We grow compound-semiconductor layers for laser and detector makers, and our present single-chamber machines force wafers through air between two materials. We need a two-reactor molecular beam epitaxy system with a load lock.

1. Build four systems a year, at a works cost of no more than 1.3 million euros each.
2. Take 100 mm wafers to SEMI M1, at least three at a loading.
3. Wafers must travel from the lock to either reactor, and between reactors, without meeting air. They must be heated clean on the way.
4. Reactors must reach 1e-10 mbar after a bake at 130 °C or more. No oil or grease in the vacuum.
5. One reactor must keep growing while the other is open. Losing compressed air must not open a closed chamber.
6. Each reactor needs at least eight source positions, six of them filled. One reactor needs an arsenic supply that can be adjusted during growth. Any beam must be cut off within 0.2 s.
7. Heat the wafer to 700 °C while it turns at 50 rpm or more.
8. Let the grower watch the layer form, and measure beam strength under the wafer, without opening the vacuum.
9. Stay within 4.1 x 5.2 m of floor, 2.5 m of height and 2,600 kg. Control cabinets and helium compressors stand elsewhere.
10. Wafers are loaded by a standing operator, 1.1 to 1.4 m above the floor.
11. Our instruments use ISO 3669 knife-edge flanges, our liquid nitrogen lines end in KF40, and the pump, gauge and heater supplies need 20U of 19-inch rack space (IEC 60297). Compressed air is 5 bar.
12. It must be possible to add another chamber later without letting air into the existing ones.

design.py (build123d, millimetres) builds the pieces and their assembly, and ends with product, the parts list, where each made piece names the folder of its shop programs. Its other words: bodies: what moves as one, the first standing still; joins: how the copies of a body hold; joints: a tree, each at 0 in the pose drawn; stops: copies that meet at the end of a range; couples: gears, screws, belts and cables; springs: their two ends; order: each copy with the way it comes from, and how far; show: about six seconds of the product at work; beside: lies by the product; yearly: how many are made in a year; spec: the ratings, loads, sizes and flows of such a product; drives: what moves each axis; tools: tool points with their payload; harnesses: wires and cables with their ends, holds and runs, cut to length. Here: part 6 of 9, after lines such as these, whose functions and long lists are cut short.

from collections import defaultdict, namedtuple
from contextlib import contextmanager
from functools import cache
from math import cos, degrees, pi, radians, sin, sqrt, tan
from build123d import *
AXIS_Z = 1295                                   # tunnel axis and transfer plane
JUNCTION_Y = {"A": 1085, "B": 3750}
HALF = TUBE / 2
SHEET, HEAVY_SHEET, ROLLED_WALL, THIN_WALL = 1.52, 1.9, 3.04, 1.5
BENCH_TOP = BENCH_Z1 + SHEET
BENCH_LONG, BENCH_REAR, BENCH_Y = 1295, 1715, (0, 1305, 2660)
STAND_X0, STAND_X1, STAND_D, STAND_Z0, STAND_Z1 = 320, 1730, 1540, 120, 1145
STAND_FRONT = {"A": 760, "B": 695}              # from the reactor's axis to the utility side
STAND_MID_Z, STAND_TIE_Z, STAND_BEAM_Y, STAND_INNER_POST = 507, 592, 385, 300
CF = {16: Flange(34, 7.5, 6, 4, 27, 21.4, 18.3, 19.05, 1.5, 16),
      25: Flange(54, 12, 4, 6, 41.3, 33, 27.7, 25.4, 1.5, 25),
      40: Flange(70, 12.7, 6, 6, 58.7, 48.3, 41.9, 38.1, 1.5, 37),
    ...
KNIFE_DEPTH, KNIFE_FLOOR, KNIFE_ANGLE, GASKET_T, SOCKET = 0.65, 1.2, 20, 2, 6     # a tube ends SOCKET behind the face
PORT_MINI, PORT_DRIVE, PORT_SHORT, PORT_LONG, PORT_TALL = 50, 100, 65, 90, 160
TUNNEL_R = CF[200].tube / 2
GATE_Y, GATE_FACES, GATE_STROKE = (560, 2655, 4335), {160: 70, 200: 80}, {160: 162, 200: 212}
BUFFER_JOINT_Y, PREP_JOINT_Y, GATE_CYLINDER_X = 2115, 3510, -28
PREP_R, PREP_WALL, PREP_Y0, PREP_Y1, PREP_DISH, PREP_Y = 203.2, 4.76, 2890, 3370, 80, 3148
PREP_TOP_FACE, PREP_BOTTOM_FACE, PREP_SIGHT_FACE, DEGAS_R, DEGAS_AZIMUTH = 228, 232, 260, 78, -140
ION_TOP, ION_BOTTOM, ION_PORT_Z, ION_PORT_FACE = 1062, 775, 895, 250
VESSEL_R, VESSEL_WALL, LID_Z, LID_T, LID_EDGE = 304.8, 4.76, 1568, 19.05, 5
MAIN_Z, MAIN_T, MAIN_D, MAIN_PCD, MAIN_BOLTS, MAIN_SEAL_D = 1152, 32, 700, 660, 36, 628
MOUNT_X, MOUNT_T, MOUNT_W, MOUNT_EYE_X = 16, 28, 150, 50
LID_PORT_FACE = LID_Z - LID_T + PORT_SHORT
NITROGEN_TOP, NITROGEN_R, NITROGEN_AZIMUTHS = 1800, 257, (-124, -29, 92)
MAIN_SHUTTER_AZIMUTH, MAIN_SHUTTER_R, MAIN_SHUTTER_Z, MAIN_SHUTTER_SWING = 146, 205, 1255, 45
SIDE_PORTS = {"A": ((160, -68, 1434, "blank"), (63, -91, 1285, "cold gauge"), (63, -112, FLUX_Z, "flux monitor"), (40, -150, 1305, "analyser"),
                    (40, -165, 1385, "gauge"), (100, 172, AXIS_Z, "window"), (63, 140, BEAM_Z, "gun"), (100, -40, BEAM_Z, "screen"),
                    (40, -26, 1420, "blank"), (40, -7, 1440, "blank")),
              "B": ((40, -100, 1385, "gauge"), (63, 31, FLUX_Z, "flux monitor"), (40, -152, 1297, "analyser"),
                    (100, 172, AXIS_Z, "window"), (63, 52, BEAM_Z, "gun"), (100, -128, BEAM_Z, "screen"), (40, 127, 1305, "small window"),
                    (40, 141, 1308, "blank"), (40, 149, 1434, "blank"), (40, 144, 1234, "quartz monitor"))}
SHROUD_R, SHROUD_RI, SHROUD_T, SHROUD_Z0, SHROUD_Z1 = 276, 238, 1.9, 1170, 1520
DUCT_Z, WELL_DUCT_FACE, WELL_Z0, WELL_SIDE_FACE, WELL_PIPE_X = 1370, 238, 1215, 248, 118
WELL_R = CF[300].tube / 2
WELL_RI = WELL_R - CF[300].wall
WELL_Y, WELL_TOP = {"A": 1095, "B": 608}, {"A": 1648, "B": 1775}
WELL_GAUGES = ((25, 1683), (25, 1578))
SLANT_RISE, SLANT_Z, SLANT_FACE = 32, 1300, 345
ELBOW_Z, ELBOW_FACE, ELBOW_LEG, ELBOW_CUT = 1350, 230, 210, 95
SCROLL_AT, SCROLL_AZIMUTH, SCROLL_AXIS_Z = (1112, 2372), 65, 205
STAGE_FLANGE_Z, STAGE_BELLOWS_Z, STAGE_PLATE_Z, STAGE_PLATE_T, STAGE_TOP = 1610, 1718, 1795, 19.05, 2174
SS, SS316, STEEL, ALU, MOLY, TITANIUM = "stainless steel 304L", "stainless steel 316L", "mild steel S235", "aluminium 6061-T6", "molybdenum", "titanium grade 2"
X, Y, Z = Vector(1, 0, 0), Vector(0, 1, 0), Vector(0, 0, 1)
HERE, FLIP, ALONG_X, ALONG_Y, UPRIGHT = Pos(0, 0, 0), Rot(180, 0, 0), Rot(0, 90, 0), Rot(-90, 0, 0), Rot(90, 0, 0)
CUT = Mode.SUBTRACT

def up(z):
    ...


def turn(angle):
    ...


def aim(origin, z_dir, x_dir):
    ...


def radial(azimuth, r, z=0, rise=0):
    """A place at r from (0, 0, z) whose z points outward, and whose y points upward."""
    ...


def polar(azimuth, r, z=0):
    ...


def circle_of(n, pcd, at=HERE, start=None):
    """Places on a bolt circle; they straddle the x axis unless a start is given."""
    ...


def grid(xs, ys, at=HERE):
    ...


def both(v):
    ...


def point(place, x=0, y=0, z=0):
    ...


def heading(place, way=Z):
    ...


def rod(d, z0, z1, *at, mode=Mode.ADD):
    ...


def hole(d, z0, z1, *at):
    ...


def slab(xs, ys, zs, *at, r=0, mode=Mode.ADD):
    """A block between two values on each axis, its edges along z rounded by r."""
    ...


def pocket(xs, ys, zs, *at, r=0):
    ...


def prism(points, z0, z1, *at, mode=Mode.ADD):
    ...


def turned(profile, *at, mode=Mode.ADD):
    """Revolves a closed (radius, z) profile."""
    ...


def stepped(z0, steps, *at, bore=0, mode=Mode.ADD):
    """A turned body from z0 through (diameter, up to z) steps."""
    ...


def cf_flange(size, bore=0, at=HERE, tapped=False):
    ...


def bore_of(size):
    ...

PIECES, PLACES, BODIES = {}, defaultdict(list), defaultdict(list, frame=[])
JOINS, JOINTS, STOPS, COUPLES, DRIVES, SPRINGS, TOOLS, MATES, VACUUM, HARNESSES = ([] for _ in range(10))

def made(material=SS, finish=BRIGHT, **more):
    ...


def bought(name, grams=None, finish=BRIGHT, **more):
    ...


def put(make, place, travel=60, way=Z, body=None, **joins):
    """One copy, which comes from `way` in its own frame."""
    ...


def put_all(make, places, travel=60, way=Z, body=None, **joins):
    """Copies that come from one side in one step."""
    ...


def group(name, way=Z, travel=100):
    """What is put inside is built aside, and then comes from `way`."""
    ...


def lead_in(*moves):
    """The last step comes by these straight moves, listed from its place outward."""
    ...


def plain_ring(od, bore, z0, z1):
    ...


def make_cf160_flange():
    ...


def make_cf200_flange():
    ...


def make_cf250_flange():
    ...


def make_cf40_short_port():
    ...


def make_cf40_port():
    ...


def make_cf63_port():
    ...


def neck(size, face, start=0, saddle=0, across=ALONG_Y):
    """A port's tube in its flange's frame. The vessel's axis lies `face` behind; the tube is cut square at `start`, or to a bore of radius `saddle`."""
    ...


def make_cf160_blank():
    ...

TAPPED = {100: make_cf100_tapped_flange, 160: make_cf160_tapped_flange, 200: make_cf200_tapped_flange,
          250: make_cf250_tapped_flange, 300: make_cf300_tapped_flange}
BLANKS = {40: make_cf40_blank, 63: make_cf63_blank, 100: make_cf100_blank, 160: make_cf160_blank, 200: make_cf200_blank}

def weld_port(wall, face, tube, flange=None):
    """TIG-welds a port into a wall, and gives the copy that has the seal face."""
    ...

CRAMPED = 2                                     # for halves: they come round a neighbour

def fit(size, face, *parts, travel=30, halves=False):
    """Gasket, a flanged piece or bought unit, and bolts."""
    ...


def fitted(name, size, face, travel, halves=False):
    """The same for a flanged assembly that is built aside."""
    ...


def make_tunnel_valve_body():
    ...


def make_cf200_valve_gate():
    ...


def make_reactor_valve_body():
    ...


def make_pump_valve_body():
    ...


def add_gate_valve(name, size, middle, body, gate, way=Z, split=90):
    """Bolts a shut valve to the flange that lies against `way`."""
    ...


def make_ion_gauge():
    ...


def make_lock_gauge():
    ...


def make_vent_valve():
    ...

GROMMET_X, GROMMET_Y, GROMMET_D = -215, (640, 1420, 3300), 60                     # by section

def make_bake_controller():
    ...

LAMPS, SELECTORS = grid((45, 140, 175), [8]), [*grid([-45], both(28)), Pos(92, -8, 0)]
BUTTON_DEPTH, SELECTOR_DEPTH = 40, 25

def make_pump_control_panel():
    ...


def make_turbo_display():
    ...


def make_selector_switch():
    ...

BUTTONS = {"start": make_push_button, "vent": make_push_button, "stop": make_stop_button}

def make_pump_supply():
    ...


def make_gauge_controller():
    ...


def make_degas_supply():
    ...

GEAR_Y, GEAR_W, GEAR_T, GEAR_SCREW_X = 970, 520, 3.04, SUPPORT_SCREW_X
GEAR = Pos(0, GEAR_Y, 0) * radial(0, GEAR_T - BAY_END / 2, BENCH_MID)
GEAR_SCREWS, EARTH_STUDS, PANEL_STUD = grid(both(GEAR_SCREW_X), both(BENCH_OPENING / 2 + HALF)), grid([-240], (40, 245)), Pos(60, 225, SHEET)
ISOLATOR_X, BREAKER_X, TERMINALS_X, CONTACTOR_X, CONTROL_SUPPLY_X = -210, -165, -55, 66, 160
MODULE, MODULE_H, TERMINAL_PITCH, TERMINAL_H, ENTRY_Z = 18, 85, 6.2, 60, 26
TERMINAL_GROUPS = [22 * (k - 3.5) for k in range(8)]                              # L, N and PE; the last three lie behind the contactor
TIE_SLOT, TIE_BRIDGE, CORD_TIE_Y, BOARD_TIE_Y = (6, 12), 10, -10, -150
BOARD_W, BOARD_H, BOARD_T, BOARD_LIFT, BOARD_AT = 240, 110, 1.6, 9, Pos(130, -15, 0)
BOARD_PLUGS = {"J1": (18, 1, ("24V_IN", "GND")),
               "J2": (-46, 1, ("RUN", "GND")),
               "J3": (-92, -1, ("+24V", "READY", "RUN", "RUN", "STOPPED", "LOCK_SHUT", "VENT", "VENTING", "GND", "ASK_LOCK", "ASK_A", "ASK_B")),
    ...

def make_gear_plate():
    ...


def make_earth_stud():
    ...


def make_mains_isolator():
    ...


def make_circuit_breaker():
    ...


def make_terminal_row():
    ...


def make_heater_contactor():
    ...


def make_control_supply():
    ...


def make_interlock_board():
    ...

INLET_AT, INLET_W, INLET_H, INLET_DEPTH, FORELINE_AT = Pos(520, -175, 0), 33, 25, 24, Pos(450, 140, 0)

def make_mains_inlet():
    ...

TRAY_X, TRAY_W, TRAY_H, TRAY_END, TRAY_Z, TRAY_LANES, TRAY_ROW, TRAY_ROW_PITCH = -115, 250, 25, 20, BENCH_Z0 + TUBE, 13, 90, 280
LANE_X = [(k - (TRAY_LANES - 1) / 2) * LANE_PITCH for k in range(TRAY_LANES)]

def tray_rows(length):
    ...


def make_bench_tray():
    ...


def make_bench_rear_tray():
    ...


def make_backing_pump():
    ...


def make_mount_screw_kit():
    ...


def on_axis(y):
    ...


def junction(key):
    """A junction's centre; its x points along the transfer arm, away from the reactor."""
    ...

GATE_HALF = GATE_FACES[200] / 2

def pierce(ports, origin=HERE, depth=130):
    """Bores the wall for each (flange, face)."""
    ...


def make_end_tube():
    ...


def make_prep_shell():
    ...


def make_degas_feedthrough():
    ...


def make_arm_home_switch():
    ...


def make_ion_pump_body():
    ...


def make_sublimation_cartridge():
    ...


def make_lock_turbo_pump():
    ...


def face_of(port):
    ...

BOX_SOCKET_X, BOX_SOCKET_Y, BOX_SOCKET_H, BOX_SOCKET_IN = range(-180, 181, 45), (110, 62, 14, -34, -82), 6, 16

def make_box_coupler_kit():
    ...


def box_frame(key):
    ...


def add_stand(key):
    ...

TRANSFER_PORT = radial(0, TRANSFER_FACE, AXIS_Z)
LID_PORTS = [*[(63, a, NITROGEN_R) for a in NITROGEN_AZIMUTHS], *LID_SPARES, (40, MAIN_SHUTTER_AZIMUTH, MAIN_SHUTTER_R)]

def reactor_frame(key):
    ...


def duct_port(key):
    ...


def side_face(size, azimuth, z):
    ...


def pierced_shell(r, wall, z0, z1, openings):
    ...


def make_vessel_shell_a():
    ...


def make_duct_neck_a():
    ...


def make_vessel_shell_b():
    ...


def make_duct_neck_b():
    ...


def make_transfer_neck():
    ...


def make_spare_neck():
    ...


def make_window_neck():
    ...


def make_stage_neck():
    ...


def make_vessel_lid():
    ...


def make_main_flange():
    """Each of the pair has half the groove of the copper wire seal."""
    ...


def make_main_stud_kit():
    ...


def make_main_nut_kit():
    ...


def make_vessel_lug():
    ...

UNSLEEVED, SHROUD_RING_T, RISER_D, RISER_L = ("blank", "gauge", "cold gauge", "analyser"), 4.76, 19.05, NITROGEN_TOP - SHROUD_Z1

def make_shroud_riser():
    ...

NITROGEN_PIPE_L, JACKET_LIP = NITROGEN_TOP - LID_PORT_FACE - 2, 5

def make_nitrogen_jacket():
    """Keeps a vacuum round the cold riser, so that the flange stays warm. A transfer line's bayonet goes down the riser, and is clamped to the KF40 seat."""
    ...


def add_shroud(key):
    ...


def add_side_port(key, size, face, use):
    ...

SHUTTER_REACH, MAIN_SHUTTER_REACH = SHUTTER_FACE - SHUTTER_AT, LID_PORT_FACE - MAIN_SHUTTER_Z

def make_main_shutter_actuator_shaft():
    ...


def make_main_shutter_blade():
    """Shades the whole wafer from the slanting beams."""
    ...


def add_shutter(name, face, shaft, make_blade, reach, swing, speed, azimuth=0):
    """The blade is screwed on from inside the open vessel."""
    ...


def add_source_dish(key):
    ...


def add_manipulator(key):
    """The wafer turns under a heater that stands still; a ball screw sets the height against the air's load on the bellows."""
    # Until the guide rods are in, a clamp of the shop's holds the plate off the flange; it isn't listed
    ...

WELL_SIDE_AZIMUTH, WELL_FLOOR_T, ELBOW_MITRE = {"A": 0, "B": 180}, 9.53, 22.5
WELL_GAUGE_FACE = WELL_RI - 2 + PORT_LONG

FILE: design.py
SLANT_PORT, ELBOW_PORT = radial(90, SLANT_FACE, SLANT_Z, SLANT_RISE), radial(90, ELBOW_FACE, ELBOW_Z)
ELBOW_END = aim((0, ELBOW_FACE + ELBOW_LEG, ELBOW_Z - ELBOW_LEG), -Z, -Y)


def well_frame(key):
    return reactor_frame(key) * Pos(0, WELL_Y[key], 0)


def well_openings(key):
    return [(250, -90, DUCT_Z), (160, WELL_SIDE_AZIMUTH[key], DUCT_Z), *[(40, *gauge) for gauge in WELL_GAUGES if key == "B"]]


def well_shell(key, pump_port, reach):
    shell = pierced_shell(WELL_R, CF[300].wall, WELL_Z0, WELL_TOP[key] - SOCKET, well_openings(key))
    with BuildPart() as p:
        add(shell)
        pierce([(200, pump_port)], depth=reach)
    return p.part


@made()
def make_well_shell_a():
    return well_shell("A", SLANT_PORT, SLANT_FACE)


@made()
def make_well_shell_b():
    return well_shell("B", ELBOW_PORT, ELBOW_FACE)


@made()
def make_well_floor():
    return plain_ring(2 * WELL_RI, 0, 0, WELL_FLOOR_T)


@made()
def make_well_duct_neck():
    return neck(250, WELL_DUCT_FACE, saddle=WELL_RI)


@made()
def make_well_side_neck():
    return neck(160, WELL_SIDE_FACE, saddle=WELL_RI)


@made()
def make_well_elbow_neck():
    return neck(200, ELBOW_FACE, saddle=WELL_RI)


@made()
def make_well_slant_neck():
    return neck(200, SLANT_FACE, saddle=WELL_RI, across=Rot(SLANT_RISE - 90, 0, 0))


@made()
def make_well_lid():
    with BuildPart() as p:
        cf_flange(300, CF[40].tube, FLIP)
        hole(CF[40].tube, 0, CF[300].t, *grid(both(WELL_PIPE_X), [0]))
    return p.part


# The cold panel on which the titanium settles hangs by its two risers from the lid
PANEL_R, PANEL_RI, PANEL_H, WELL_JACKET_Z = WELL_PIPE_X + 15, WELL_PIPE_X - 15, 170, 18
WELL_FEED_TOP = WELL_JACKET_Z + NITROGEN_PIPE_L


@made(SS316)
def make_well_panel_outer_skin():
    return pierced_shell(PANEL_R, SHROUD_T, -PANEL_H, 0, [])


@made(SS316)
def make_well_panel_inner_skin():
    return pierced_shell(PANEL_RI + SHROUD_T, SHROUD_T, -PANEL_H, 0, [])


@made(SS316)
def make_well_panel_floor_ring():
    return plain_ring(2 * PANEL_R, 2 * PANEL_RI, 0, SHROUD_RING_T)


@made(SS316)
def make_well_panel_top_ring():
    with BuildPart() as p:
        stepped(0, [(2 * PANEL_R, SHROUD_RING_T)], bore=2 * PANEL_RI)
        hole(RISER_D, 0, SHROUD_RING_T, *grid(both(WELL_PIPE_X), [0]))
    return p.part

def add_well_lid(key, top):
    at = top * up(WELL_FEED_TOP - RISER_L)
    with fitted(f"well lid {key}", 300, top, RISER_L):
        floor = put(make_well_panel_floor_ring, at * up(-PANEL_H - SHROUD_RING_T))
        skins = [put(make, at, PANEL_H + 10, weld=floor) for make in (make_well_panel_inner_skin, make_well_panel_outer_skin)]
        risers = put_all(make_shroud_riser, grid(both(WELL_PIPE_X), [0], at), weld=put(make_well_panel_top_ring, at, weld=skins))
        lid = put(make_well_lid, top, RISER_L)
        for riser, x in zip(risers, both(WELL_PIPE_X)):
            put(make_nitrogen_jacket, top * Pos(x, 0, WELL_JACKET_Z), RISER_L, weld=[lid, riser])
        put(make_cf40_short_port, top * up(PORT_SHORT + 2), weld=lid)


def mitred_tube(length, mitred_start):
    """A segment of the elbow along z; it bends toward -y."""
    with BuildPart() as p:
        stepped(-60 * mitred_start, [(CF[200].tube, length + 60)], bore=bore_of(200))
        pocket(both(150), both(150), (0, 150), up(length) * Rot(ELBOW_MITRE, 0, 0))
        if mitred_start:
            pocket(both(150), both(150), (-150, 0), Rot(-ELBOW_MITRE, 0, 0))
    return p.part


@made()
def make_elbow_end():
    return mitred_tube(ELBOW_LEG - ELBOW_CUT - SOCKET, False)


@made()
def make_elbow_middle():
    return mitred_tube(ELBOW_CUT * sqrt(2), True)


CRYOPUMP = {"A": "cryopump 1500 l/s, CF200, in-line cold head with control module and roughing valve", "B": "cryopump 1500 l/s, CF200, side cold head with control module and roughing valve"}


def cryopump_can(length):
    cf_flange(200, bore_of(200), FLIP)
    turned([(0, CF[200].t), (TUNNEL_R, CF[200].t), (TUNNEL_R, length, 14), (0, length)])
    hole(bore_of(200), 0, length - 16)
    stepped(40, [(185, 43), (40, length - 16)])               # inlet baffle on the cold finger


CRYO_A_LENGTH = 290


@bought(CRYOPUMP["A"], 16000)
def make_cryopump_a():
    """Can and control module. On this pump's flange x points up and y toward the tunnel."""
    upright = Pos(44, 0, CRYO_A_LENGTH + 178) * turn(-90) * Rot(SLANT_RISE, 0, 0)
    cold_head = make_cryopump_head_a()
    with BuildPart() as p:
        cryopump_can(CRYO_A_LENGTH)
        turned([(TUNNEL_R - 2, 90), (112, 90), (112, CRYO_A_LENGTH, 12), (85, CRYO_A_LENGTH), (TUNNEL_R - 2, CRYO_A_LENGTH - 15)])      # regeneration jacket
        stepped(110, [(25, 128), (52, 176), (28, 192), (40, 200)], radial(-90, 0, 170))   # roughing valve, its KF25 capped until the scroll pump is brought over
        slab((-215, 60), (55, 100), (CRYO_A_LENGTH + 45, CRYO_A_LENGTH + 195), r=5)
        slab(both(30), (68, 74), (CRYO_A_LENGTH, CRYO_A_LENGTH + 45))                     # the module's bracket
        slab(both(98), (-60, 135), (-15, 40), upright, r=6)
        pocket(both(9), (20, 135), (-15, -3), *grid((-45, 55), [0], upright))
        add(cold_head, mode=CUT)
    return p.part


@bought(CRYOPUMP["A"], 7500, "#2a2c38 paint")
def make_cryopump_head_a():
    with BuildPart() as p:
        rod(130, CRYO_A_LENGTH, CRYO_A_LENGTH + 20)
        slab((-175, 95), both(55), (CRYO_A_LENGTH + 20, CRYO_A_LENGTH + 150), r=14)
        rod(22, 95, 118, *[Pos(0, y, CRYO_A_LENGTH + 120) * ALONG_X for y in both(28)])   # capped helium couplings; the compressor stands apart
    return p.part


CRYO_B_LENGTH = 372
ROUGHING_AT, HELIUM_AT = Pos(-105, 15, CRYO_B_LENGTH + 45), (Pos(18, 325, CRYO_B_LENGTH + 76), Pos(-18, 360, CRYO_B_LENGTH + 112))


@bought(CRYOPUMP["B"], 22500)
def make_cryopump_b():
    with BuildPart() as p:
        cryopump_can(CRYO_B_LENGTH)
        stepped(CRYO_B_LENGTH, [(120, CRYO_B_LENGTH + 14), (85, CRYO_B_LENGTH + 90)])
        slab((-30, 70), both(28), both(26), ROUGHING_AT, r=6)
        rod(25, -50, -26, ROUGHING_AT * Pos(-17, 0, 0))
        stepped(50, [(86, 120), (80, 215), (86, 230)], up(CRYO_B_LENGTH + 46) * ALONG_Y)  # cold head
        slab(both(30), (0, 230), (CRYO_B_LENGTH + 30, CRYO_B_LENGTH + 90))
        for coupling in HELIUM_AT:
            rod(14, 230 - coupling.position.Y, 0, coupling * up(-60) * ALONG_Y)
            stepped(-70, [(18, -40), (26, -12), (20, 0)], coupling)
        slab(both(55), (-50, 230), (CRYO_B_LENGTH + 90, CRYO_B_LENGTH + 195), r=5)        # control module
        prism([(-43, 30), (-43, 95), (-100, 135), (-100, 205), (-170, 215), (-170, 115), (-85, 30)], -75, -20, radial(0, 0, CRYO_B_LENGTH))     # gauge head
    return p.part


def add_well(key):
    """Titanium sublimation well; the cryopump hangs behind its own gate."""
    at = well_frame(key)
    top, side = at * up(WELL_TOP[key]), at * radial(WELL_SIDE_AZIMUTH[key], WELL_SIDE_FACE, DUCT_Z)
    gauges = [at * radial(azimuth, WELL_GAUGE_FACE, z) for azimuth, z in WELL_GAUGES if key == "B"]
    with fitted(f"pump well {key}", 250, reactor_frame(key) * duct_port(key) * turn(90), 30, halves=CRAMPED):
        shell = put(make_well_shell_a if key == "A" else make_well_shell_b, at)
        VACUUM.append(shell)
        put(make_well_floor, at * up(WELL_Z0), way=-Z, weld=shell)
        put(TAPPED[300], top, weld=shell)
        weld_port(shell, at * radial(-90, WELL_DUCT_FACE, DUCT_Z), make_well_duct_neck, make_cf250_flange)
        spare = weld_port(shell, side, make_well_side_neck, TAPPED[160])
        weld_port(shell, *((at * SLANT_PORT, make_well_slant_neck, make_cf200_flange) if key == "A" else (at * ELBOW_PORT, make_well_elbow_neck, TAPPED[200])))
        for face in gauges:
            weld_port(shell, face, make_cf40_port)
    add_well_lid(key, top)
    fit(40, top * up(PORT_SHORT + 2), make_well_cartridge, travel=320)
    put(*((make_well_cartridge_cap, top * up(PORT_SHORT + 2) * turn(200)) if key == "A" else (make_well_cartridge_plug, top * up(PORT_SHORT + 2) * turn(25))))
    fit(160, side, make_cf160_blank)
    for face in gauges:
        fit(40, face, make_ion_gauge)
    if key == "A":
        mouth, pump = at * SLANT_PORT * turn(90), [make_cryopump_a, make_cryopump_head_a]
    else:
        mouth, pump = at * ELBOW_END, [make_cryopump_b]
        with fitted("pump elbow", 200, at * ELBOW_PORT * turn(90), 30, halves=True):
            middle = put(make_elbow_middle, at * ELBOW_PORT * up(ELBOW_LEG - ELBOW_CUT) * Rot(45, 0, 0))
            for end in (at * ELBOW_PORT, mouth * FLIP * turn(90)):
                put(make_cf200_flange, end * FLIP, weld=put(make_elbow_end, end * up(SOCKET), way=-Z, weld=middle))
        MATES.append([spare, "CF160 flange", point(side), heading(side)])
    add_gate_valve(f"pump gate {key}", 200, mouth * up(GATE_HALF), make_pump_valve_body, make_cf200_valve_gate, split=0)
    fit(200, mouth * up(2 * GATE_HALF), *pump, halves=True)


WELL_CARTRIDGE = "CF40 titanium sublimation cartridge, three filaments 50 A, with angled plug"


@bought(WELL_CARTRIDGE, 700)
def make_well_cartridge():
    with BuildPart() as p:
        cf_flange(40, at=FLIP)
        rod(36, CF[40].t, 24)
        stepped(-300, [(28, -294), (6, KNIFE_FLOOR)])
        rod(2, -294, KNIFE_FLOOR, *circle_of(3, 22))
    return p.part


@bought(WELL_CARTRIDGE, 260, "#6b6640 paint")
def make_well_cartridge_plug():
    with BuildPart() as p:
        stepped(24, [(50, 44), (42, 62)])
        with BuildSketch(Plane.XY.offset(62)):
            Circle(21)
        revolve(axis=Axis((28, 0, 62), Y), revolution_arc=90)
        stepped(28, [(46, 48), (30, 66)], up(90) * ALONG_X)
    return p.part


@bought(WELL_CARTRIDGE, 120, "#dfe3ee plastic")
def make_well_cartridge_cap():
    with BuildPart() as p:
        stepped(24, [(26, 58)])
        stepped(-16, [(34, 22), (24, 50)], up(44) * ALONG_X)
    return p.part


# The dry scroll pump that roughs the cryopump stands on the floor; its motor points along x
SCROLL_PUMP, SCROLL_AXIS = "dry scroll pump 15 m3/h, 230 V 560 W, with inlet valve and base on four braked castors", up(SCROLL_AXIS_Z) * ALONG_X
SCROLL = Pos(*SCROLL_AT, 0) * turn(SCROLL_AZIMUTH)
SCROLL_VALVE = Pos(-85, 0, 398) * ALONG_Y
SCROLL_INLET = SCROLL_VALVE * ALONG_X * up(70)


@bought(SCROLL_PUMP, 9300, "aluminium")
def make_scroll_pump_housing():
    """The scrolls' casing shows in the middle of the cowl and as a band behind it; the inlet valve stands on top."""
    with BuildPart() as p:
        turned([(0, -160), (74, -160, 2), (74, -10), (131, -10), (126, 20), (0, 20)], SCROLL_AXIS)
        stepped(-160, [(112, -135)], SCROLL_AXIS, bore=92, mode=CUT)
        stepped(SCROLL_AXIS_Z, [(56, 350), (36, 360)], Pos(-85, 0, 0))
        slab(both(42), both(42), both(60), SCROLL_VALVE, r=14)
        stepped(-105, [(25, -85), (56, -72), (40, 75), (54, 90), (48, 190)], SCROLL_VALVE)
        rod(22, 430, 485, Pos(-62, -42, 0))
        stepped(-30, [(28, -3), (40, 0)], SCROLL_INLET)                                   # KF25
    return p.part


@bought(SCROLL_PUMP, 20500, "#25262a paint")
def make_scroll_pump():
    """Cowl, motor and foot, on a wheeled base."""
    housing, castors = make_scroll_pump_housing(), grid(both(125), both(105))
    with BuildPart() as p:
        turned([(0, -150), (100, -150), (104, -158), (134, -150, 18), (134, -10), (110, -10), (110, 20), (126, 20), (80, 55), (80, 275, 20), (0, 275)], SCROLL_AXIS)
        pocket(both(9), both(16), (-150, -120), *circle_of(12, 174, SCROLL_AXIS), r=4)    # inlets for the cooling air
        slab((58, 175), (-118, -30), (SCROLL_AXIS_Z - 115, SCROLL_AXIS_Z - 30), r=16)     # the motor's terminal box
        prism([(-50, 64), (70, 64), (45, 90), (45, 120), (-10, 120), (-10, 69), (-50, 69)], -50, 50, UPRIGHT)
        slab(both(150), both(130), (54, 64), r=10)
        rod(24, 30, 54, *castors)
        rod(40, -10, 10, *[at * up(19.5) * ALONG_Y for at in castors])
        pocket(both(150), both(130), (-1, 0))                                             # the tyres are pressed flat on the floor
        add(housing, mode=CUT)
    return p.part


POWER_UNIT = Pos(1505, JUNCTION_Y["B"] + STAND_FRONT["B"] - STAND_D + HALF, STAND_Z1)


@bought("analyser power unit 230 V to 24 V 60 W", 700, "#e6e6d6 plastic")
def make_analyser_power_unit():
    with BuildPart() as p:
        slab(both(112), both(42), (0, 42), r=8)
        fillet(p.faces().sort_by(Axis.Z)[-1].edges(), 4)
        stepped(42, [(14, 48), (7, 56), (13, 66)], *grid((-65, -25, 15), [0]))
    return p.part


def add_reactor(key):
    """The vessel is set on its stand, the source dish is wheeled under and raised, and the whole is docked at its gate."""
    at = reactor_frame(key)
    sides = [(size, at * side_face(size, azimuth, z) * turn(30 * (use == "small window")), use) for size, azimuth, z, use in SIDE_PORTS[key]]
    lid_faces = [(size, at * polar(azimuth, r, LID_PORT_FACE)) for size, azimuth, r in LID_PORTS]
    with fitted(f"reactor {key}", 160, at * TRANSFER_PORT * FLIP * turn(90), 30, halves=CRAMPED):
        ledge = add_stand(key)
        with group(f"vessel {key}", Z, 60):
            shell = put(make_vessel_shell_a if key == "A" else make_vessel_shell_b, at)
            VACUUM.append(shell)
            flange = put(make_main_flange, at * up(MAIN_Z), way=-Z, weld=shell)
            for angle in (0, 180):
                put(make_vessel_lug, at * up(STAND_Z1) * turn(angle), way=Y, weld=flange)
            lid = put(make_vessel_lid, at * up(LID_Z), weld=shell)
            weld_port(lid, at * up(STAGE_FLANGE_Z), make_stage_neck, TAPPED[200])
            for size, face in lid_faces:
                weld_port(lid, face, make_cf63_port if size == 63 else make_cf40_short_port)
            weld_port(shell, at * TRANSFER_PORT, make_transfer_neck, make_cf160_flange)
            weld_port(shell, at * duct_port(key), make_duct_neck_a if key == "A" else make_duct_neck_b, TAPPED[250])
            for size, face, _ in sides:
                weld_port(shell, face, *{40: [make_cf40_port], 63: [make_cf63_port], 100: [make_window_neck, TAPPED[100]], 160: [make_spare_neck, TAPPED[160]]}[size])
            add_manipulator(key)
            add_shroud(key)
            for size, face in lid_faces[len(NITROGEN_AZIMUTHS):-1]:
                fit(size, face, BLANKS[size])
            add_shutter(f"main shutter {key}", lid_faces[-1][1], make_main_shutter_actuator_shaft, make_main_shutter_blade,
                        MAIN_SHUTTER_REACH, MAIN_SHUTTER_SWING, 90, MAIN_SHUTTER_AZIMUTH + 90)
            for angle in (0, 180):
                put(make_main_nut_kit, at * up(MAIN_Z + MAIN_T) * turn(angle), 400, Y)
            put(make_main_stud_kit, at * up(MAIN_Z), way=-Z)
            for port in sides:
                add_side_port(key, *port)
        put_all(make_mount_screw_kit, grid([0], both(STAND_BEAM_Y), at * up(STAND_Z1 + MOUNT_T)), 36)
        with group(f"source dish {key}"):
            add_source_dish(key)
        lead_in([0, 0, -80], [-1500 * v for v in heading(at, X)])
        for angle in (90, 270):
            nuts = at * up(MAIN_Z - MAIN_T) * turn(angle) * FLIP
            put(make_main_nut_kit, nuts, 35)
        add_well(key)
    if key == "B":
        put(make_analyser_power_unit, POWER_UNIT, rests=ledge)


# ---------------------------------------------------------------- cables and hoses
# Supplies. The control cabinet stands apart and is left out; its lines end at each stand's terminal box and at the bench's mains inlet.
#   400 V three-phase 32 A: cabinet, behind its isolator and stop contactor
#   230 V 16 A at the bench's inlet: isolator, breaker, terminal row; from there by CORD to the two pump supplies, the gauge controller,
#     and the backing pump, by sleeved wires to the 24 V supply, and through the heater contactor to the bake-out controller and the degas supply
#   24 V 10 A from the gear plate: turbo pump, and the interlock board behind its 2 A fuse
#   230 V and 24 V 20 A from the cabinet, at the boxes: scroll pump, cryopumps, analysers, steppers, pilots, gauges, the lids' displays
#   0-30 V 14 A, one for each cell and cracker zone; 0-70 V 20 A for each wafer heater, which needs 1100 W at 800 C
# Loads, their drives and their cables
#   cell, cracker and wafer heaters: PID supplies, by HEATER cables; their type C thermocouples by PROBE cables
#   stage spin, stage lift, flux monitor and arsenic valve steppers: cabinet drivers, by MOTOR cables; the lifts' limit switches by SWITCH cables
#   reactor gauges, guns and analysers: cabinet controllers, by GAUGE, FLUX_GAUGE, SIGNAL, DATA and coaxial cables; tunnel gauges: the rack's gauge controller
#   ion pumps 7 kV and sublimators 50 A: the rack's pump supplies, by HIGH_VOLTAGE and HEAVY cables; turbo pump: its display unit
#   bake-out bands and their thermocouples: the rack's bake-out controller; degas heater and its thermocouple: the rack's degas supply
#   gates: their own 24 V pilots and end switches, by GATE cables, on air at 5 bar; vent valve and shutters: the boxes' pilots, by AIR hoses
# The interlock board
#   start latches RUN, and stop drops it: RUN holds the heater contactor, and a dry contact holds the cabinet's contactor (heaters, steppers, pilots)
#   the lock gate opens only while the lock is pumped down and isn't venting; the lock vents only behind a shut gate, and its turbo pump then stops
#   a reactor's gate opens only while the tunnel is pumped down, and stays open, also after stop, until its arm is home
# From air, a reactor is roughed through its cryopump, and the tunnel through the lock, with the lock gate's pilot overridden by hand
Stock = namedtuple("Stock", "kind d amps plug cores", defaults=[()])
HEATER = Stock("grey 2x2.5 flex silicone cable", 8, 14, "M17", ("+", "-"))
PROBE = Stock("white 2x0.25 flex thermocouple cable", 4.5, 0, "push-pull", ("+", "-"))
TYPE_K = Stock("yellow 2x0.25 thermocouple cable", 5, 0, "push-pull", ("+", "-"))
MOTOR = Stock("black 4x0.5 flex cable", 7, 2.5, "M12 4", ("A+", "A-", "B+", "B-"))
SIGNAL = Stock("white 4x0.5 cable", 7, 2.5, "M12 4", ("24 V", "0 V", "signal", "return"))
DATA = Stock("black 4x0.25 cable", 5, 0.5, "M12 4", SIGNAL.cores)
GATE = Stock("grey 4x0.25 cable", 4.8, 0.2, "M12 4", ("pilot", "0 V", "24 V", "shut"))
SWITCH = Stock("grey 2x0.25 cable", 4.2, 0.1, "M8 3")
RELAYS = Stock("grey 3x0.25 cable", 4.5, 0.1, "M8 3")
LINK = Stock("grey 6x0.25 cable", 5.6, 0.2, "M12 8")
GAUGE = Stock("grey 4x1.5 bakeable gauge cable", 20, 4, "M23", ("filament", "return", "grid", "collector"))
FLUX_GAUGE = Stock("black 4x0.5 flex gauge cable", 6, 3, "M12 4", GAUGE.cores)
HEAVY = Stock("black 2x16 cable", 17, 50, "M40", ("+", "-"))
HIGH_VOLTAGE = Stock("black 10 kV coax", 7, 0.1, "lead")
GUN = Stock("black 30 kV coax", 9, 0.1, "push-pull")
COAX = Stock("black RG58 coax", 5, 0, "BNC")
BAND = Stock("grey 3x0.75 silicone cable", 6, 3, "M12 4", ("L", "N", "PE"))
CORD = Stock("black 3x1.5 cable", 7.1, 4, "M17", BAND.cores)
LOW_VOLTAGE = Stock("grey 2x1.5 cable", 6.9, 5, "M12 power")
AIR = Stock("blue PU hose 6x4", 6, 0, "fitting")
SHUTTER_AIR = Stock("grey PU hose 4x2.5", 4, 0, "fitting")
WATER = Stock("white PU hose 10x7", 10, 0, "fitting")
FORELINE = Stock("dark grey corrugated stainless hose 20x16", 20, 0, "fitting")
ROUGHING = Stock("clear PVC hose 28x20", 28, 0, "fitting")
HELIUM = Stock("grey braided helium hose 18x12", 18, 0, "fitting")
PLUG_LENGTH, LINE_SLACK = {"M8 3": 30, "M12 4": 40, "M12 8": 40, "M12 power": 40, "M17": 52, "M23": 64, "M40": 90, "push-pull": 34, "BNC": 28, "C13": 44, "ferrule": 5}, 0.03
MAINS, CORE_COLOURS = BAND.cores, ("brown", "blue", "black", "white", "grey", "pink")


def end(make, by, mouth, near=HERE, **more):
    """A line's end on the copy of a piece that lies nearest to a place; the mouth is in the piece's frame, with z outward."""
    places = PLACES[make.title]
    n = min(range(len(places)), key=lambda k: (places[k].position - near.position).length)
    at, sleeve = places[n] * mouth, {"keyed": "numbered sleeve"} if by in PLUG_LENGTH else {}
    return {"on": f"{make.title}-{n + 1}", "by": by, "at": point(at), "out": heading(at), "row": heading(at, X), **sleeve, **more}


def ahead(of, distance, drop=0):
    return Vector(of["at"]) + Vector(of["out"]) * distance - Z * drop


def taped(make, place, near=HERE):
    """Bound to a piece with bakeable glass tape; the line runs along the place's z."""
    at = end(make, None, place, near)
    return {"by": "tape", "on": at["on"], "at": at["at"], "along": at["out"]}


def on_wall(make, x, y):
    """Taped upright to the side of the tunnel."""
    return taped(make, PLACES[make.title][0].inverse() * Pos(x, y, AXIS_Z))


def tied(make, place, near=HERE):
    at = end(make, None, place, near)
    return {"tie": at["on"], "at": at["at"], "along": at["out"]}


def behind_plug(of):
    if "board" in of:
        x, edge, _ = BOARD_PLUGS[of["ref"]]
        return Vector(point(GEAR * BOARD_AT, x, edge * (BOARD_H / 2 + 10), BOARD_LIFT + 6))
    return ahead(of, PLUG_LENGTH.get(of["by"], 0)) if "out" in of else Vector(of["at"])


def run_of(holds, first, start, route, last, finish, frame=HERE):
    """A run between two named ends or holds, cut to the length of its route of points and holds."""
    run, span = [first], [behind_plug(start)]
    for item in [*route, finish]:
        if not isinstance(item, dict):
            span.append(item if isinstance(item, Vector) else Vector(point(frame, *item)))
            continue
        label = last if item is finish else f"t{len(holds) + 1}"
        if item is not finish:
            holds[label] = item
        length = sum((b - a).length for a, b in zip(span, [*span[1:], behind_plug(item)]))
        run += [round(length + min(LINE_SLACK * length * (len(span) > 1), 30) + 1), *[[round(v) for v in p] for p in span[1:]], label]
        span = [behind_plug(item)]
    return run


def colour_of(net, pin):
    return "green-yellow" if net.endswith("PE") else CORE_COLOURS[pin - 1]


def line(name, kind, start, route, finish, frame=HERE, nets=None, **more):
    """One cable or hose; its cores go from pin to like pin."""
    holds, nets = {}, nets or [core if core == "PE" else f"{name} {core}" for core in kind.cores]
    cores = {"cores": [[net, str(pin), str(pin), colour_of(net, pin), kind.amps * (net != "PE")] for pin, net in enumerate(nets, 1)]} if nets else {"amps": kind.amps}
    HARNESSES.append({"name": name, "ends": {"a": start, "b": finish}, "runs": [run_of(holds, "a", start, route, "b", finish, frame)], "holds": holds,
                      "cables": [{"kind": kind.kind, "d": kind.d, "from": "a", "to": "b", **cores}], **more})


def box_socket(key, kind, column, row, mouth=up(-BOX_SOCKET_H) * FLIP):
    return end(make_box_coupler_kit, kind.plug, Pos(BOX_SOCKET_X[column], BOX_SOCKET_Y[row], 0) * mouth, box_frame(key))


def to_box(key, name, kind, start, route, column, row, frame=HERE):
    socket = box_socket(key, kind, column, row)
    line(f"{name} {key}", kind, start, [*route, ahead(socket, 170)], socket, frame)


def rack_socket(make, by, x, y=0, near=HERE):
    return end(make, by, Pos(x, y, make().bounding_box().min.Z) * FLIP, near)


def through_grommet(section, dx, dy):
    return [(GROMMET_X + dx, GROMMET_Y[section] + dy, BENCH_TOP + dz) for dz in (25, -60)]


def along_tray(kind, lane, y0, y1):
    """The ties of one lane, from y0 to y1."""
    trays = zip(BENCH_Y, (make_bench_tray, make_bench_tray, make_bench_rear_tray), (BENCH_LONG, BENCH_LONG, BENCH_REAR))
    ties = [tied(make, Pos(LANE_X[lane], y, SHEET + kind.d / 2) * ALONG_Y, Pos(0, start, 0))
            for start, make, length in trays for y in tray_rows(length) if min(y0, y1) <= start + y <= max(y0, y1)]
    return ties if y0 < y1 else ties[::-1]


def over_lane(lane, y, height):
    return (TRAY_X + LANE_X[lane], y, TRAY_Z + height)


def on_gear(x, y, z):
    return Vector(point(GEAR, x, y, z))


def gear_tie(kind, x, y):
    return tied(make_gear_plate, Pos(x, y, kind.d / 2) * ALONG_Y)


def entry(make, x, edge, pitch=TERMINAL_PITCH):
    """Screw terminals in the upper (1) or lower (-1) face of a device on the rail."""
    return end(make, "ferrule", Pos(x, edge * make().bounding_box().max.Y, ENTRY_Z) * (ALONG_Y if edge > 0 else UPRIGHT), pitch=pitch)


def board_plug(ref):
    return {"board": f"{make_interlock_board.title}-1", "ref": ref, "keyed": "coding pins"}


def jumper(name, nets, size, amps, start, finish, rise=0, lift=0):
    """Single wires in a sleeve between two devices on the gear plate, for mains in a loop that stands `rise` off them."""
    route = [ahead(e, rise) + X * lift for e in (start, finish)] if rise else []
    route = [a + (b - a) * 0.2 for a, b in zip(route, route[::-1])]
    HARNESSES.append({"name": name, "after": "Support screw kit-2", "ends": {"a": start, "b": finish},
                      "runs": [{"via": run_of({}, "a", start, route, "b", finish), "cover": "sleeve"}],
                      "wires": [[net, f"a.{pin}", f"b.{pin}", f"{size} mm2 {colour_of(net, pin)}", amps * (net != "PE")] for pin, net in enumerate(nets, 1)]})


def add_mains_lines():
    feed, groups = Stock("sleeved wires", 8.5, 16, None), TERMINAL_GROUPS
    ends = {"inlet": end(make_mains_inlet, "spade 6.3", INLET_AT * up(-INLET_DEPTH) * FLIP, pitch=10), "isolator": entry(make_mains_isolator, 0, -1, MODULE),
            "stud": end(make_earth_stud, "ring M5", aim((0, 0, GEAR_T), -Y, Z), GEAR * EARTH_STUDS[0])}
    fork = tied(make_gear_plate, Pos(ISOLATOR_X, BOARD_TIE_Y, feed.d / 2) * ALONG_Y)
    holds = {"fork": fork}
    trunk = run_of(holds, "inlet", ends["inlet"], [(-225, 135, 235), over_lane(0, 230, 40), *along_tray(feed, 0, 370, 650), (-235, 750, 195)], "fork", fork)
    HARNESSES.append({"name": "Mains feed", "ends": ends, "holds": holds,
                      "runs": [{"via": trunk, "cover": "sleeve"}, run_of(holds, "fork", fork, [on_gear(-235, -40, 5)], "stud", ends["stud"]),
                               {"via": run_of(holds, "fork", fork, [gear_tie(feed, ISOLATOR_X, CORD_TIE_Y)], "isolator", ends["isolator"]), "cover": "sleeve"}],
                      "wires": [["L_IN", "inlet.1", "isolator.1", "2.5 mm2 brown", feed.amps], ["N_IN", "inlet.2", "isolator.2", "2.5 mm2 blue", feed.amps],
                                ["PE", "inlet.3", "stud.1", "2.5 mm2 green-yellow"]]})
    plate, panel = (end(make_earth_stud, "ring M5", aim((0, 0, t), -X, Z), stud) for t, stud in zip((GEAR_T, SHEET), PLACES[make_earth_stud.title][1:]))
    HARNESSES.append({"name": "Panel earth", "ends": {"a": plate, "b": panel}, "runs": [["a", 170, "b"]], "wires": [["PE", "a.1", "b.1", "2.5 mm2 green-yellow"]]})
    pair = lambda k: entry(make_terminal_row, groups[k] - TERMINAL_PITCH / 2, 1)
    jumper("Isolator to breaker", ("L_ON", "N_ON"), 2.5, feed.amps, entry(make_mains_isolator, 0, 1, MODULE), entry(make_circuit_breaker, 0, 1, MODULE), 55)
    jumper("Breaker to terminals", MAINS[:2], 2.5, feed.amps, entry(make_circuit_breaker, 0, -1, MODULE), entry(make_terminal_row, groups[0] - TERMINAL_PITCH / 2, -1), 55)
    jumper("Supply mains", MAINS, 1.5, 1.3, entry(make_terminal_row, groups[1], 1), entry(make_control_supply, 0, 1), 70, 45)
    jumper("Contactor feed", MAINS[:2], 2.5, 10, pair(4), entry(make_heater_contactor, -MODULE / 2, 1, MODULE), 65)
    jumper("Contactor outlet", ("L_HEAT", "N_HEAT"), 2.5, 10, entry(make_heater_contactor, -MODULE / 2, -1, MODULE), entry(make_terminal_row, groups[7] - TERMINAL_PITCH / 2, -1), 45)
    jumper("Board supply", BOARD_PLUGS["J1"][2], 1.5, 2, board_plug("J1"), entry(make_control_supply, -2 * TERMINAL_PITCH, -1))
    jumper("Contactor coil", BOARD_PLUGS["J2"][2], 0.5, 0.1, board_plug("J2"), entry(make_heater_contactor, MODULE, -1))
    ion, sublimation = (rack_socket(make_pump_supply, "C13", 60, -30, on_axis(y)) for y in (0, GATE_Y[0]))
    for k, (name, route, socket) in enumerate((
            ("Ion pump supply", [(-225, 830, 190), *along_tray(CORD, 1, 650, 370), (-185, 270, 200), (-130, 246, 268)], ion),
            ("Sublimation supply", [(-215, 850, 195), *along_tray(CORD, 2, 650, 650), (-175, 510, 190), (-130, 470, 268)], sublimation),
            ("Backing pump", [(-205, 915, 215), (-60, 975, 200), (90, 990, 205)], end(make_backing_pump, "C13", Pos(0, 125, 68) * ALONG_Y)),
            ("Gauge controller", [(-230, 975, 190), *along_tray(CORD, 0, 1210, 1955), (-190, 2230, 200), (-90, 2344, 268)], rack_socket(make_gauge_controller, "C13", 60, -30)),
            ("Bake controller", [(-205, 905, 200), *along_tray(CORD, 3, 650, 370), (-160, 200, 260), (-130, 130, 520), (-60, 118, 590)], rack_socket(make_bake_controller, "C13", -180)),
            ("Degas supply", [(-220, 1015, 195), *along_tray(CORD, 1, 1210, 1675), (-200, 1900, 250), (-200, 1985, 530)], rack_socket(make_degas_supply, "C13", -180))), 1):
        ties = [gear_tie(CORD, TERMINALS_X + groups[k], y) for y in (CORD_TIE_Y, BOARD_TIE_Y)]
        line(name + " cord", CORD, entry(make_terminal_row, groups[k], -1), ties + route, socket, nets=MAINS if k < 5 else ("L_HEAT", "N_HEAT", "PE"))
    line("Turbo supply", LOW_VOLTAGE, entry(make_control_supply, 2 * TERMINAL_PITCH, -1),
         [on_gear(175, 45, 50), on_gear(150, -90, 100), over_lane(4, 1040, 50), *along_tray(LOW_VOLTAGE, 4, 930, 370), (-140, 190, 250), (-80, 125, 420), (60, 120, 452)],
         rack_socket(make_turbo_display, LOW_VOLTAGE.plug, -26, -30), nets=BOARD_PLUGS["J1"][2])


def add_panel_loom():
    """Twelve wires from the board to the control panel, where short links join its six switches."""
    loom, (x, _, nets) = Stock("braided wires", 7, 0.3, None), BOARD_PLUGS["J3"]
    panel = PLACES[make_pump_control_panel.title][0]
    ends = {name: end(make, "solder", up(-BUTTON_DEPTH) * FLIP, panel * at, pitch=4.5) for (name, make), at in zip(BUTTONS.items(), LAMPS)}
    ends |= {name: end(make_selector_switch, "solder", up(-SELECTOR_DEPTH) * FLIP, panel * at, pitch=5) for name, at in zip(("gate_b", "gate_a", "lock"), SELECTORS)}
    holds, runs, label, last = {}, [], "board", board_plug("J3")
    route = [gear_tie(loom, BOARD_AT.position.X + x, BOARD_TIE_Y), (-205, 995, 200), (-110, 915, 178), over_lane(12, 790, 15), *along_tray(loom, 12, 650, 650), (0, 550, 200), (120, 545, 400), (185, 550, 470)]
    for name, lead in (("stop", 30), ("vent", 30), ("lock", 40), ("start", 35), ("gate_a", 70), ("gate_b", None)):
        fork = {"at": point(panel, ends[name]["at"][1] - panel.position.Y + lead, 0, -105), "along": [0, 1, 0]} if lead else ends[name]
        to = f"to_{name}" if lead else name
        runs.append({"via": run_of(holds, label, last, route, to, fork), "cover": "braid"} if route else run_of(holds, label, last, [] if lead else [ahead(fork, 45)], to, fork))
        if lead:
            holds[to] = fork
            runs.append(run_of(holds, to, fork, [ahead(ends[name], 45)], name, ends[name]))
        label, last, route = to, fork, []
    pins = ("stop.1", "stop.2", "start.2", "start.3", "stop.3", "vent.1", "vent.2", "vent.3", "stop.4", "lock.2", "gate_a.2", "gate_b.2")
    links = (("READY", "stop.2", "start.1"), ("RUN", "start.2", "lock.1"), ("RUN", "start.3", "gate_a.1"), ("RUN", "gate_a.1", "gate_b.1"),
             ("GND", "stop.4", "vent.4"), ("GND", "vent.4", "start.4"))
    wires = [*[(net, f"board.{n}", pin) for n, (net, pin) in enumerate(zip(nets, pins), 1)], *links]
    HARNESSES.append({"name": "Control panel", "ends": {"board": board_plug("J3"), **ends}, "holds": holds, "runs": runs,
                      "wires": [[*wire, f"0.25 mm2 {'blue' if wire[0] == 'GND' else 'red'}", loom.amps] for wire in wires]})


def to_board(name, kind, start, route, ref):
    x, _, nets = BOARD_PLUGS[ref]
    line(name, kind, start, [*route, gear_tie(kind, BOARD_AT.position.X + x, BOARD_TIE_Y)], board_plug(ref), nets=nets)


def add_bench_lines():
    add_mains_lines()
    add_panel_loom()
    to_board("Turbo run", SWITCH, rack_socket(make_turbo_display, SWITCH.plug, 26, -30),
             [(60, 172, 450), (-70, 180, 410), (-125, 230, 240), *along_tray(SWITCH, 5, 370, 930), (-165, 1015, 165), (-228, 1040, 215)], "J4")
    to_board("Gauge relays", RELAYS, rack_socket(make_gauge_controller, RELAYS.plug, -60, -30),
             [(-70, 2215, 268), over_lane(4, 2090, 40), *along_tray(RELAYS, 4, 1955, 1395), (-170, 1250, 180), (-235, 1170, 205)], "J9")

def add_tunnel_lines():
    vent = up(45) * ALONG_X
    line("Lock gauge", SIGNAL, end(make_lock_gauge, "lead", up(158)),
         [(-35, 247, 1655), (-120, 247, 1645), (-205, 250, 1570), (-255, 280, 1425), (-270, 420, 1050), *through_grommet(0, -12, 0), (-150, 720, 320),
          *along_tray(SIGNAL, 7, 930, 1955), (-100, 2120, 230), (-75, 2225, 315)], rack_socket(make_gauge_controller, "M12 4", -50, 15))
    line("Buffer gauge", DATA, end(make_ion_gauge, "lead", up(118), face_of("buffer gauge")),
         [(250, 1270, 1510), (325, 1265, 1415), (335, 1260, 1210), (320, 1310, 900), (325, 1335, 650), (328, 1335, 130), (318, 1385, 55), (230, 1470, 40),
          (60, 1700, 170), (0, 1820, 195), *along_tray(DATA, 12, 1955, 1955), (-40, 2130, 230), (-75, 2255, 315)], rack_socket(make_gauge_controller, "M12 4", -17, 15))
    for port, lane, x, route in (("prep gauge", 7, 17, [(440, 3090, 1420), (420, 3120, 1290), (280, 3150, 1170), (150, 3200, 1000), (-120, 3270, 860), *through_grommet(2, 18, -8)]),
                                 ("end gauge", 6, 50, [(-50, 4125, 1640), (-115, 4160, 1540), on_wall(make_end_tube, -TUNNEL_R - DATA.d / 2, 4170), (-150, 4120, 1050), (-240, 3900, 860),
                                                       (-235, 3600, 800), (-205, 3400, 830), *through_grommet(2, 19, 4)])):
        socket = rack_socket(make_gauge_controller, "M12 4", x, 15)
        line(port.capitalize(), DATA, end(make_ion_gauge, "lead", up(118), face_of(port)),
             [*route, over_lane(lane, 3230, 120), *along_tray(DATA, lane, 3030, 2515), over_lane(lane, 2420, 70), ahead(socket, 110)], socket)
    line("Far sublimator", HEAVY, end(make_sublimation_cartridge, "lead", up(135), junction("B")),
         [(0, 4290, 890), (-90, 4360, 865), (-220, 4310, 810), (-275, 4100, 750), (-275, 3620, 750), (-255, 3450, 830), (-232, 3330, 860), *through_grommet(2, -13, -13),
          over_lane(11, 3240, 150), *along_tray(HEAVY, 11, 3030, 930), (-70, 720, 240), (-170, 540, 330), (-160, 450, 335)], rack_socket(make_pump_supply, "lead", 30, 30, on_axis(GATE_Y[0])))
    line("Sublimator", HEAVY, end(make_sublimation_cartridge, "lead", up(135)),
         [(-40, 545, 885), (-140, 540, 860), (-205, 610, 830), *through_grommet(0, 6, -8), (-225, 560, 420)], rack_socket(make_pump_supply, "lead", 0, near=on_axis(GATE_Y[0])))
    for k, route in enumerate(([(110, 955, 1085), (128, 945, 965), (130, 950, 790)], [(95, 972, 1095), (190, 1000, 1108), (232, 1050, 1060), (234, 1085, 985), (235, 1095, 865), (232, 985, 760), (150, 925, 745)])):
        line(f"Bake-out band {k + 1}", BAND, end(make_ion_pump_body, "lead", Pos(45 + 18 * k, -100, ION_TOP - 20) * Rot(25, 25, 0)),
             [*route, (40 - 20 * k, 915 - 20 * k, 745), (-170 - 20 * k, 780 - 60 * k, 750 + 50 * k), *through_grommet(0, 10 - 10 * k, 12 + 3 * k), (-150, 480 - 40 * k, 600)],
             rack_socket(make_bake_controller, "M12 4", 100 - 40 * k))
    line("Turbo pump", MOTOR, end(make_lock_turbo_pump, "M12 4", up(140) * ALONG_Y * up(46)),
         [(-295, 300, 1240), (-290, 380, 1050), (-270, 540, 860), *through_grommet(0, -10, -12), (-170, 400, 500), (0, 160, 480)], rack_socket(make_turbo_display, "M12 4", 0))
    near, far = (end(make_ion_pump_body, "lead", radial(90, 170, 980), junction(key)) for key in "AB")
    line("Ion pump A", HIGH_VOLTAGE, near, [(-90, 1320, 930), (-250, 1250, 780), (-270, 820, 750), (-240, 700, 790), *through_grommet(0, 0, 4), (-235, 420, 330), (-150, 200, 300)],
         rack_socket(make_pump_supply, "lead", -30))
    line("Ion pump B", HIGH_VOLTAGE, far, [(-60, 3470, 950), (-190, 3330, 840), *through_grommet(2, 0, -11), over_lane(9, 3230, 120),
                                           *along_tray(HIGH_VOLTAGE, 9, 3030, 650), (-110, 400, 210), (-160, 270, 300)],
         rack_socket(make_pump_supply, "lead", 30))
    tip = on_axis(418) * radial(0, TUNNEL_R + 3) * ALONG_Y
    line("Lock thermocouple", TYPE_K, {"on": "Lock tube-1", "by": "weld", "at": point(tip), "out": heading(tip)},
         [(85, 375, 1400), (26, 320, 1455), (-70, 330, 1430), (-170, 380, 1300), (-225, 480, 1000), *through_grommet(0, -11, 11), (-150, 380, 600)],
         rack_socket(make_bake_controller, "push-pull", 0))
    to_box("A", "Vent pilot", AIR, end(make_vent_valve, "fitting", up(88) * ALONG_X * FLIP * up(20)),
           [(-75, 127, 1500), (-120, 100, 1400), (-170, 90, 1180), (-390, 290, 1040), (-400, 480, 700)], 8, 0)
    to_box("A", "Vent gas", AIR, end(make_vent_valve, "fitting", vent * up(32)),
           [(85, 140, 1440), (140, 160, 1335), (148, 190, 1225), (90, 260, 1130), (-150, 380, 1060), (-380, 520, 760)], 8, 1)
    lock, prep, far = (end(make_tunnel_valve_body, "fitting", Pos(GATE_CYLINDER_X, 540, 0) * side * up(47), on_axis(y)) for y, side in zip(GATE_Y, (FLIP, HERE, HERE)))
    to_box("A", "Lock gate air", AIR, lock, [(-60, 660, 1760), (-130, 680, 1500), (-170, 690, 1250), (-260, 700, 1000), (-400, 690, 700)], 8, 4)
    to_box("B", "Prep gate air", AIR, prep, [(-20, 2760, 1760), (-140, 2800, 1500), (-235, 2980, 1250), (-230, 3250, 950), *through_grommet(2, 0, 12),
                                            (0, 3600, 200), (240, 3800, 50), (400, 3900, 60), (450, 4100, 190)], 8, 4)
    to_box("B", "End gate air", AIR, far, [(40, 4440, 1750), (150, 4440, 1400), (260, 4330, 1000), (390, 4280, 700)], 8, 0)
    near, far = (end(make_reactor_valve_body, "fitting", Pos(22, 480, 56) * ALONG_X, junction(key)) for key in "AB")
    to_box("A", "Gate air", AIR, near, [(-270, 1170, 1720), (-300, 1240, 1500), (-295, 1270, 1150), (-390, 1230, 600), (-400, 800, 260)], 6, 3)
    to_box("B", "Gate air", AIR, far, [(380, 3840, 1720), (400, 3910, 1500), (410, 3950, 1100), (400, 4000, 500)], 8, 1)
    line("Degas heater", HEATER, end(make_degas_feedthrough, "lead", up(212)),
         [(-95, 3125, 1935), (-150, 3190, 1800), (-240, 3280, 1400), *through_grommet(2, -8, 0), (-220, 3000, 560), (-240, 2320, 590)], rack_socket(make_degas_supply, "M17", 0))
    line("Degas thermocouple", PROBE, end(make_degas_feedthrough, "lead", radial(150, 15, 108)),
         [(-135, 3150, 1770), (-228, 3275, 1400), *through_grommet(2, 10, -18), (-205, 3000, 560), (-220, 2360, 590)], rack_socket(make_degas_supply, PROBE.plug, 60))
    tip = on_axis(3179) * Pos(62, 0, PREP_TOP_FACE + CF[200].t)
    line("Prep thermocouple", PROBE, {"on": "Prep lid-1", "by": "weld", "at": point(tip), "out": heading(tip)},
         [(85, 3185, 1630), (130, 3225, 1685), (190, 3270, 1625), (225, 3280, 1450), on_wall(make_prep_shell, PREP_R + PROBE.d / 2, 3290), (190, 3295, 1130), (60, 3320, 950), (-170, 3305, 850), *through_grommet(2, 8, 0),
          over_lane(8, 3230, 120), *along_tray(PROBE, 8, 3030, 930), (-80, 720, 260), (-70, 520, 540)], rack_socket(make_bake_controller, "push-pull", 160))


def add_interlock_lines():
    lock, prep, far = (end(make_tunnel_valve_body, GATE.plug, Pos(GATE_CYLINDER_X, 575, 0) * side * up(47), on_axis(y)) for y, side in zip(GATE_Y, (FLIP, HERE, HERE)))
    to_board("Lock gate", GATE, lock, [(-45, 700, 1820), (-115, 700, 1500), (-155, 705, 1250), (-190, 660, 900), *through_grommet(0, 20, 4),
                                       (-165, 740, 300), *along_tray(GATE, 6, 930, 930), (-165, 1040, 180), (-235, 1066, 205)], "J5")
    to_box("A", "Prep gate", GATE, prep, [(10, 2795, 1820), (-150, 2820, 1520), (-250, 2980, 1250), (-250, 3250, 950), *through_grommet(2, -19, 9), over_lane(5, 3230, 120),
                                          *along_tray(GATE, 5, 3030, 1675), (-190, 1560, 200), (-248, 1500, 175), (-252, 1470, 90), (-330, 1400, 55), (-440, 1250, 110), (-560, 800, 230)], 5, 3)
    to_box("B", "End gate", GATE, far, [(45, 4480, 1820), (160, 4460, 1400), (275, 4340, 1000), (405, 4290, 700)], 8, 2)
    near, far = (end(make_reactor_valve_body, GATE.plug, Pos(0, 452, 56) * ALONG_X * side * up(22), junction(key)) for key, side in zip("AB", (HERE, FLIP)))
    to_board("Gate A", GATE, near, [(-250, 1210, 1700), (-235, 1290, 1500), (-225, 1390, 1000), *through_grommet(1, -8, 0), (-205, 1370, 350), (-190, 1220, 205), (-232, 1125, 205)], "J7")
    to_board("Gate B", GATE, far, [(360, 3620, 1700), (290, 3590, 1500), (220, 3580, 1200), (100, 3540, 950), (-120, 3380, 850), *through_grommet(2, 12, 16), over_lane(2, 3230, 120),
                                   *along_tray(GATE, 2, 3030, 1395), (-195, 1260, 180), (-238, 1190, 205)], "J10")
    near, far = (end(make_arm_home_switch, "lead", up(14), junction(key)) for key in "AB")
    to_board("Arm A home", SWITCH, near, [(255, 1190, 1285), (220, 1260, 1150), (60, 1350, 950), (-160, 1415, 830), *through_grommet(1, 8, 0),
                                          (-185, 1380, 350), (-180, 1240, 225), (-230, 1147, 210)], "J8")
    to_board("Arm B home", SWITCH, far, [(-255, 3640, 1285), (-250, 3540, 1100), (-225, 3380, 920), *through_grommet(2, -10, 17), over_lane(3, 3230, 120),
                                         *along_tray(SWITCH, 3, 3030, 1395), (-185, 1280, 190), (-238, 1212, 210)], "J11")
    socket = box_socket("A", LINK, 4, 3)
    to_board("Cabinet link", LINK, socket, [ahead(socket, 170), (-520, 850, 200), (-420, 1020, 75), (-300, 1085, 55), (-249, 1092, 110)], "J6")
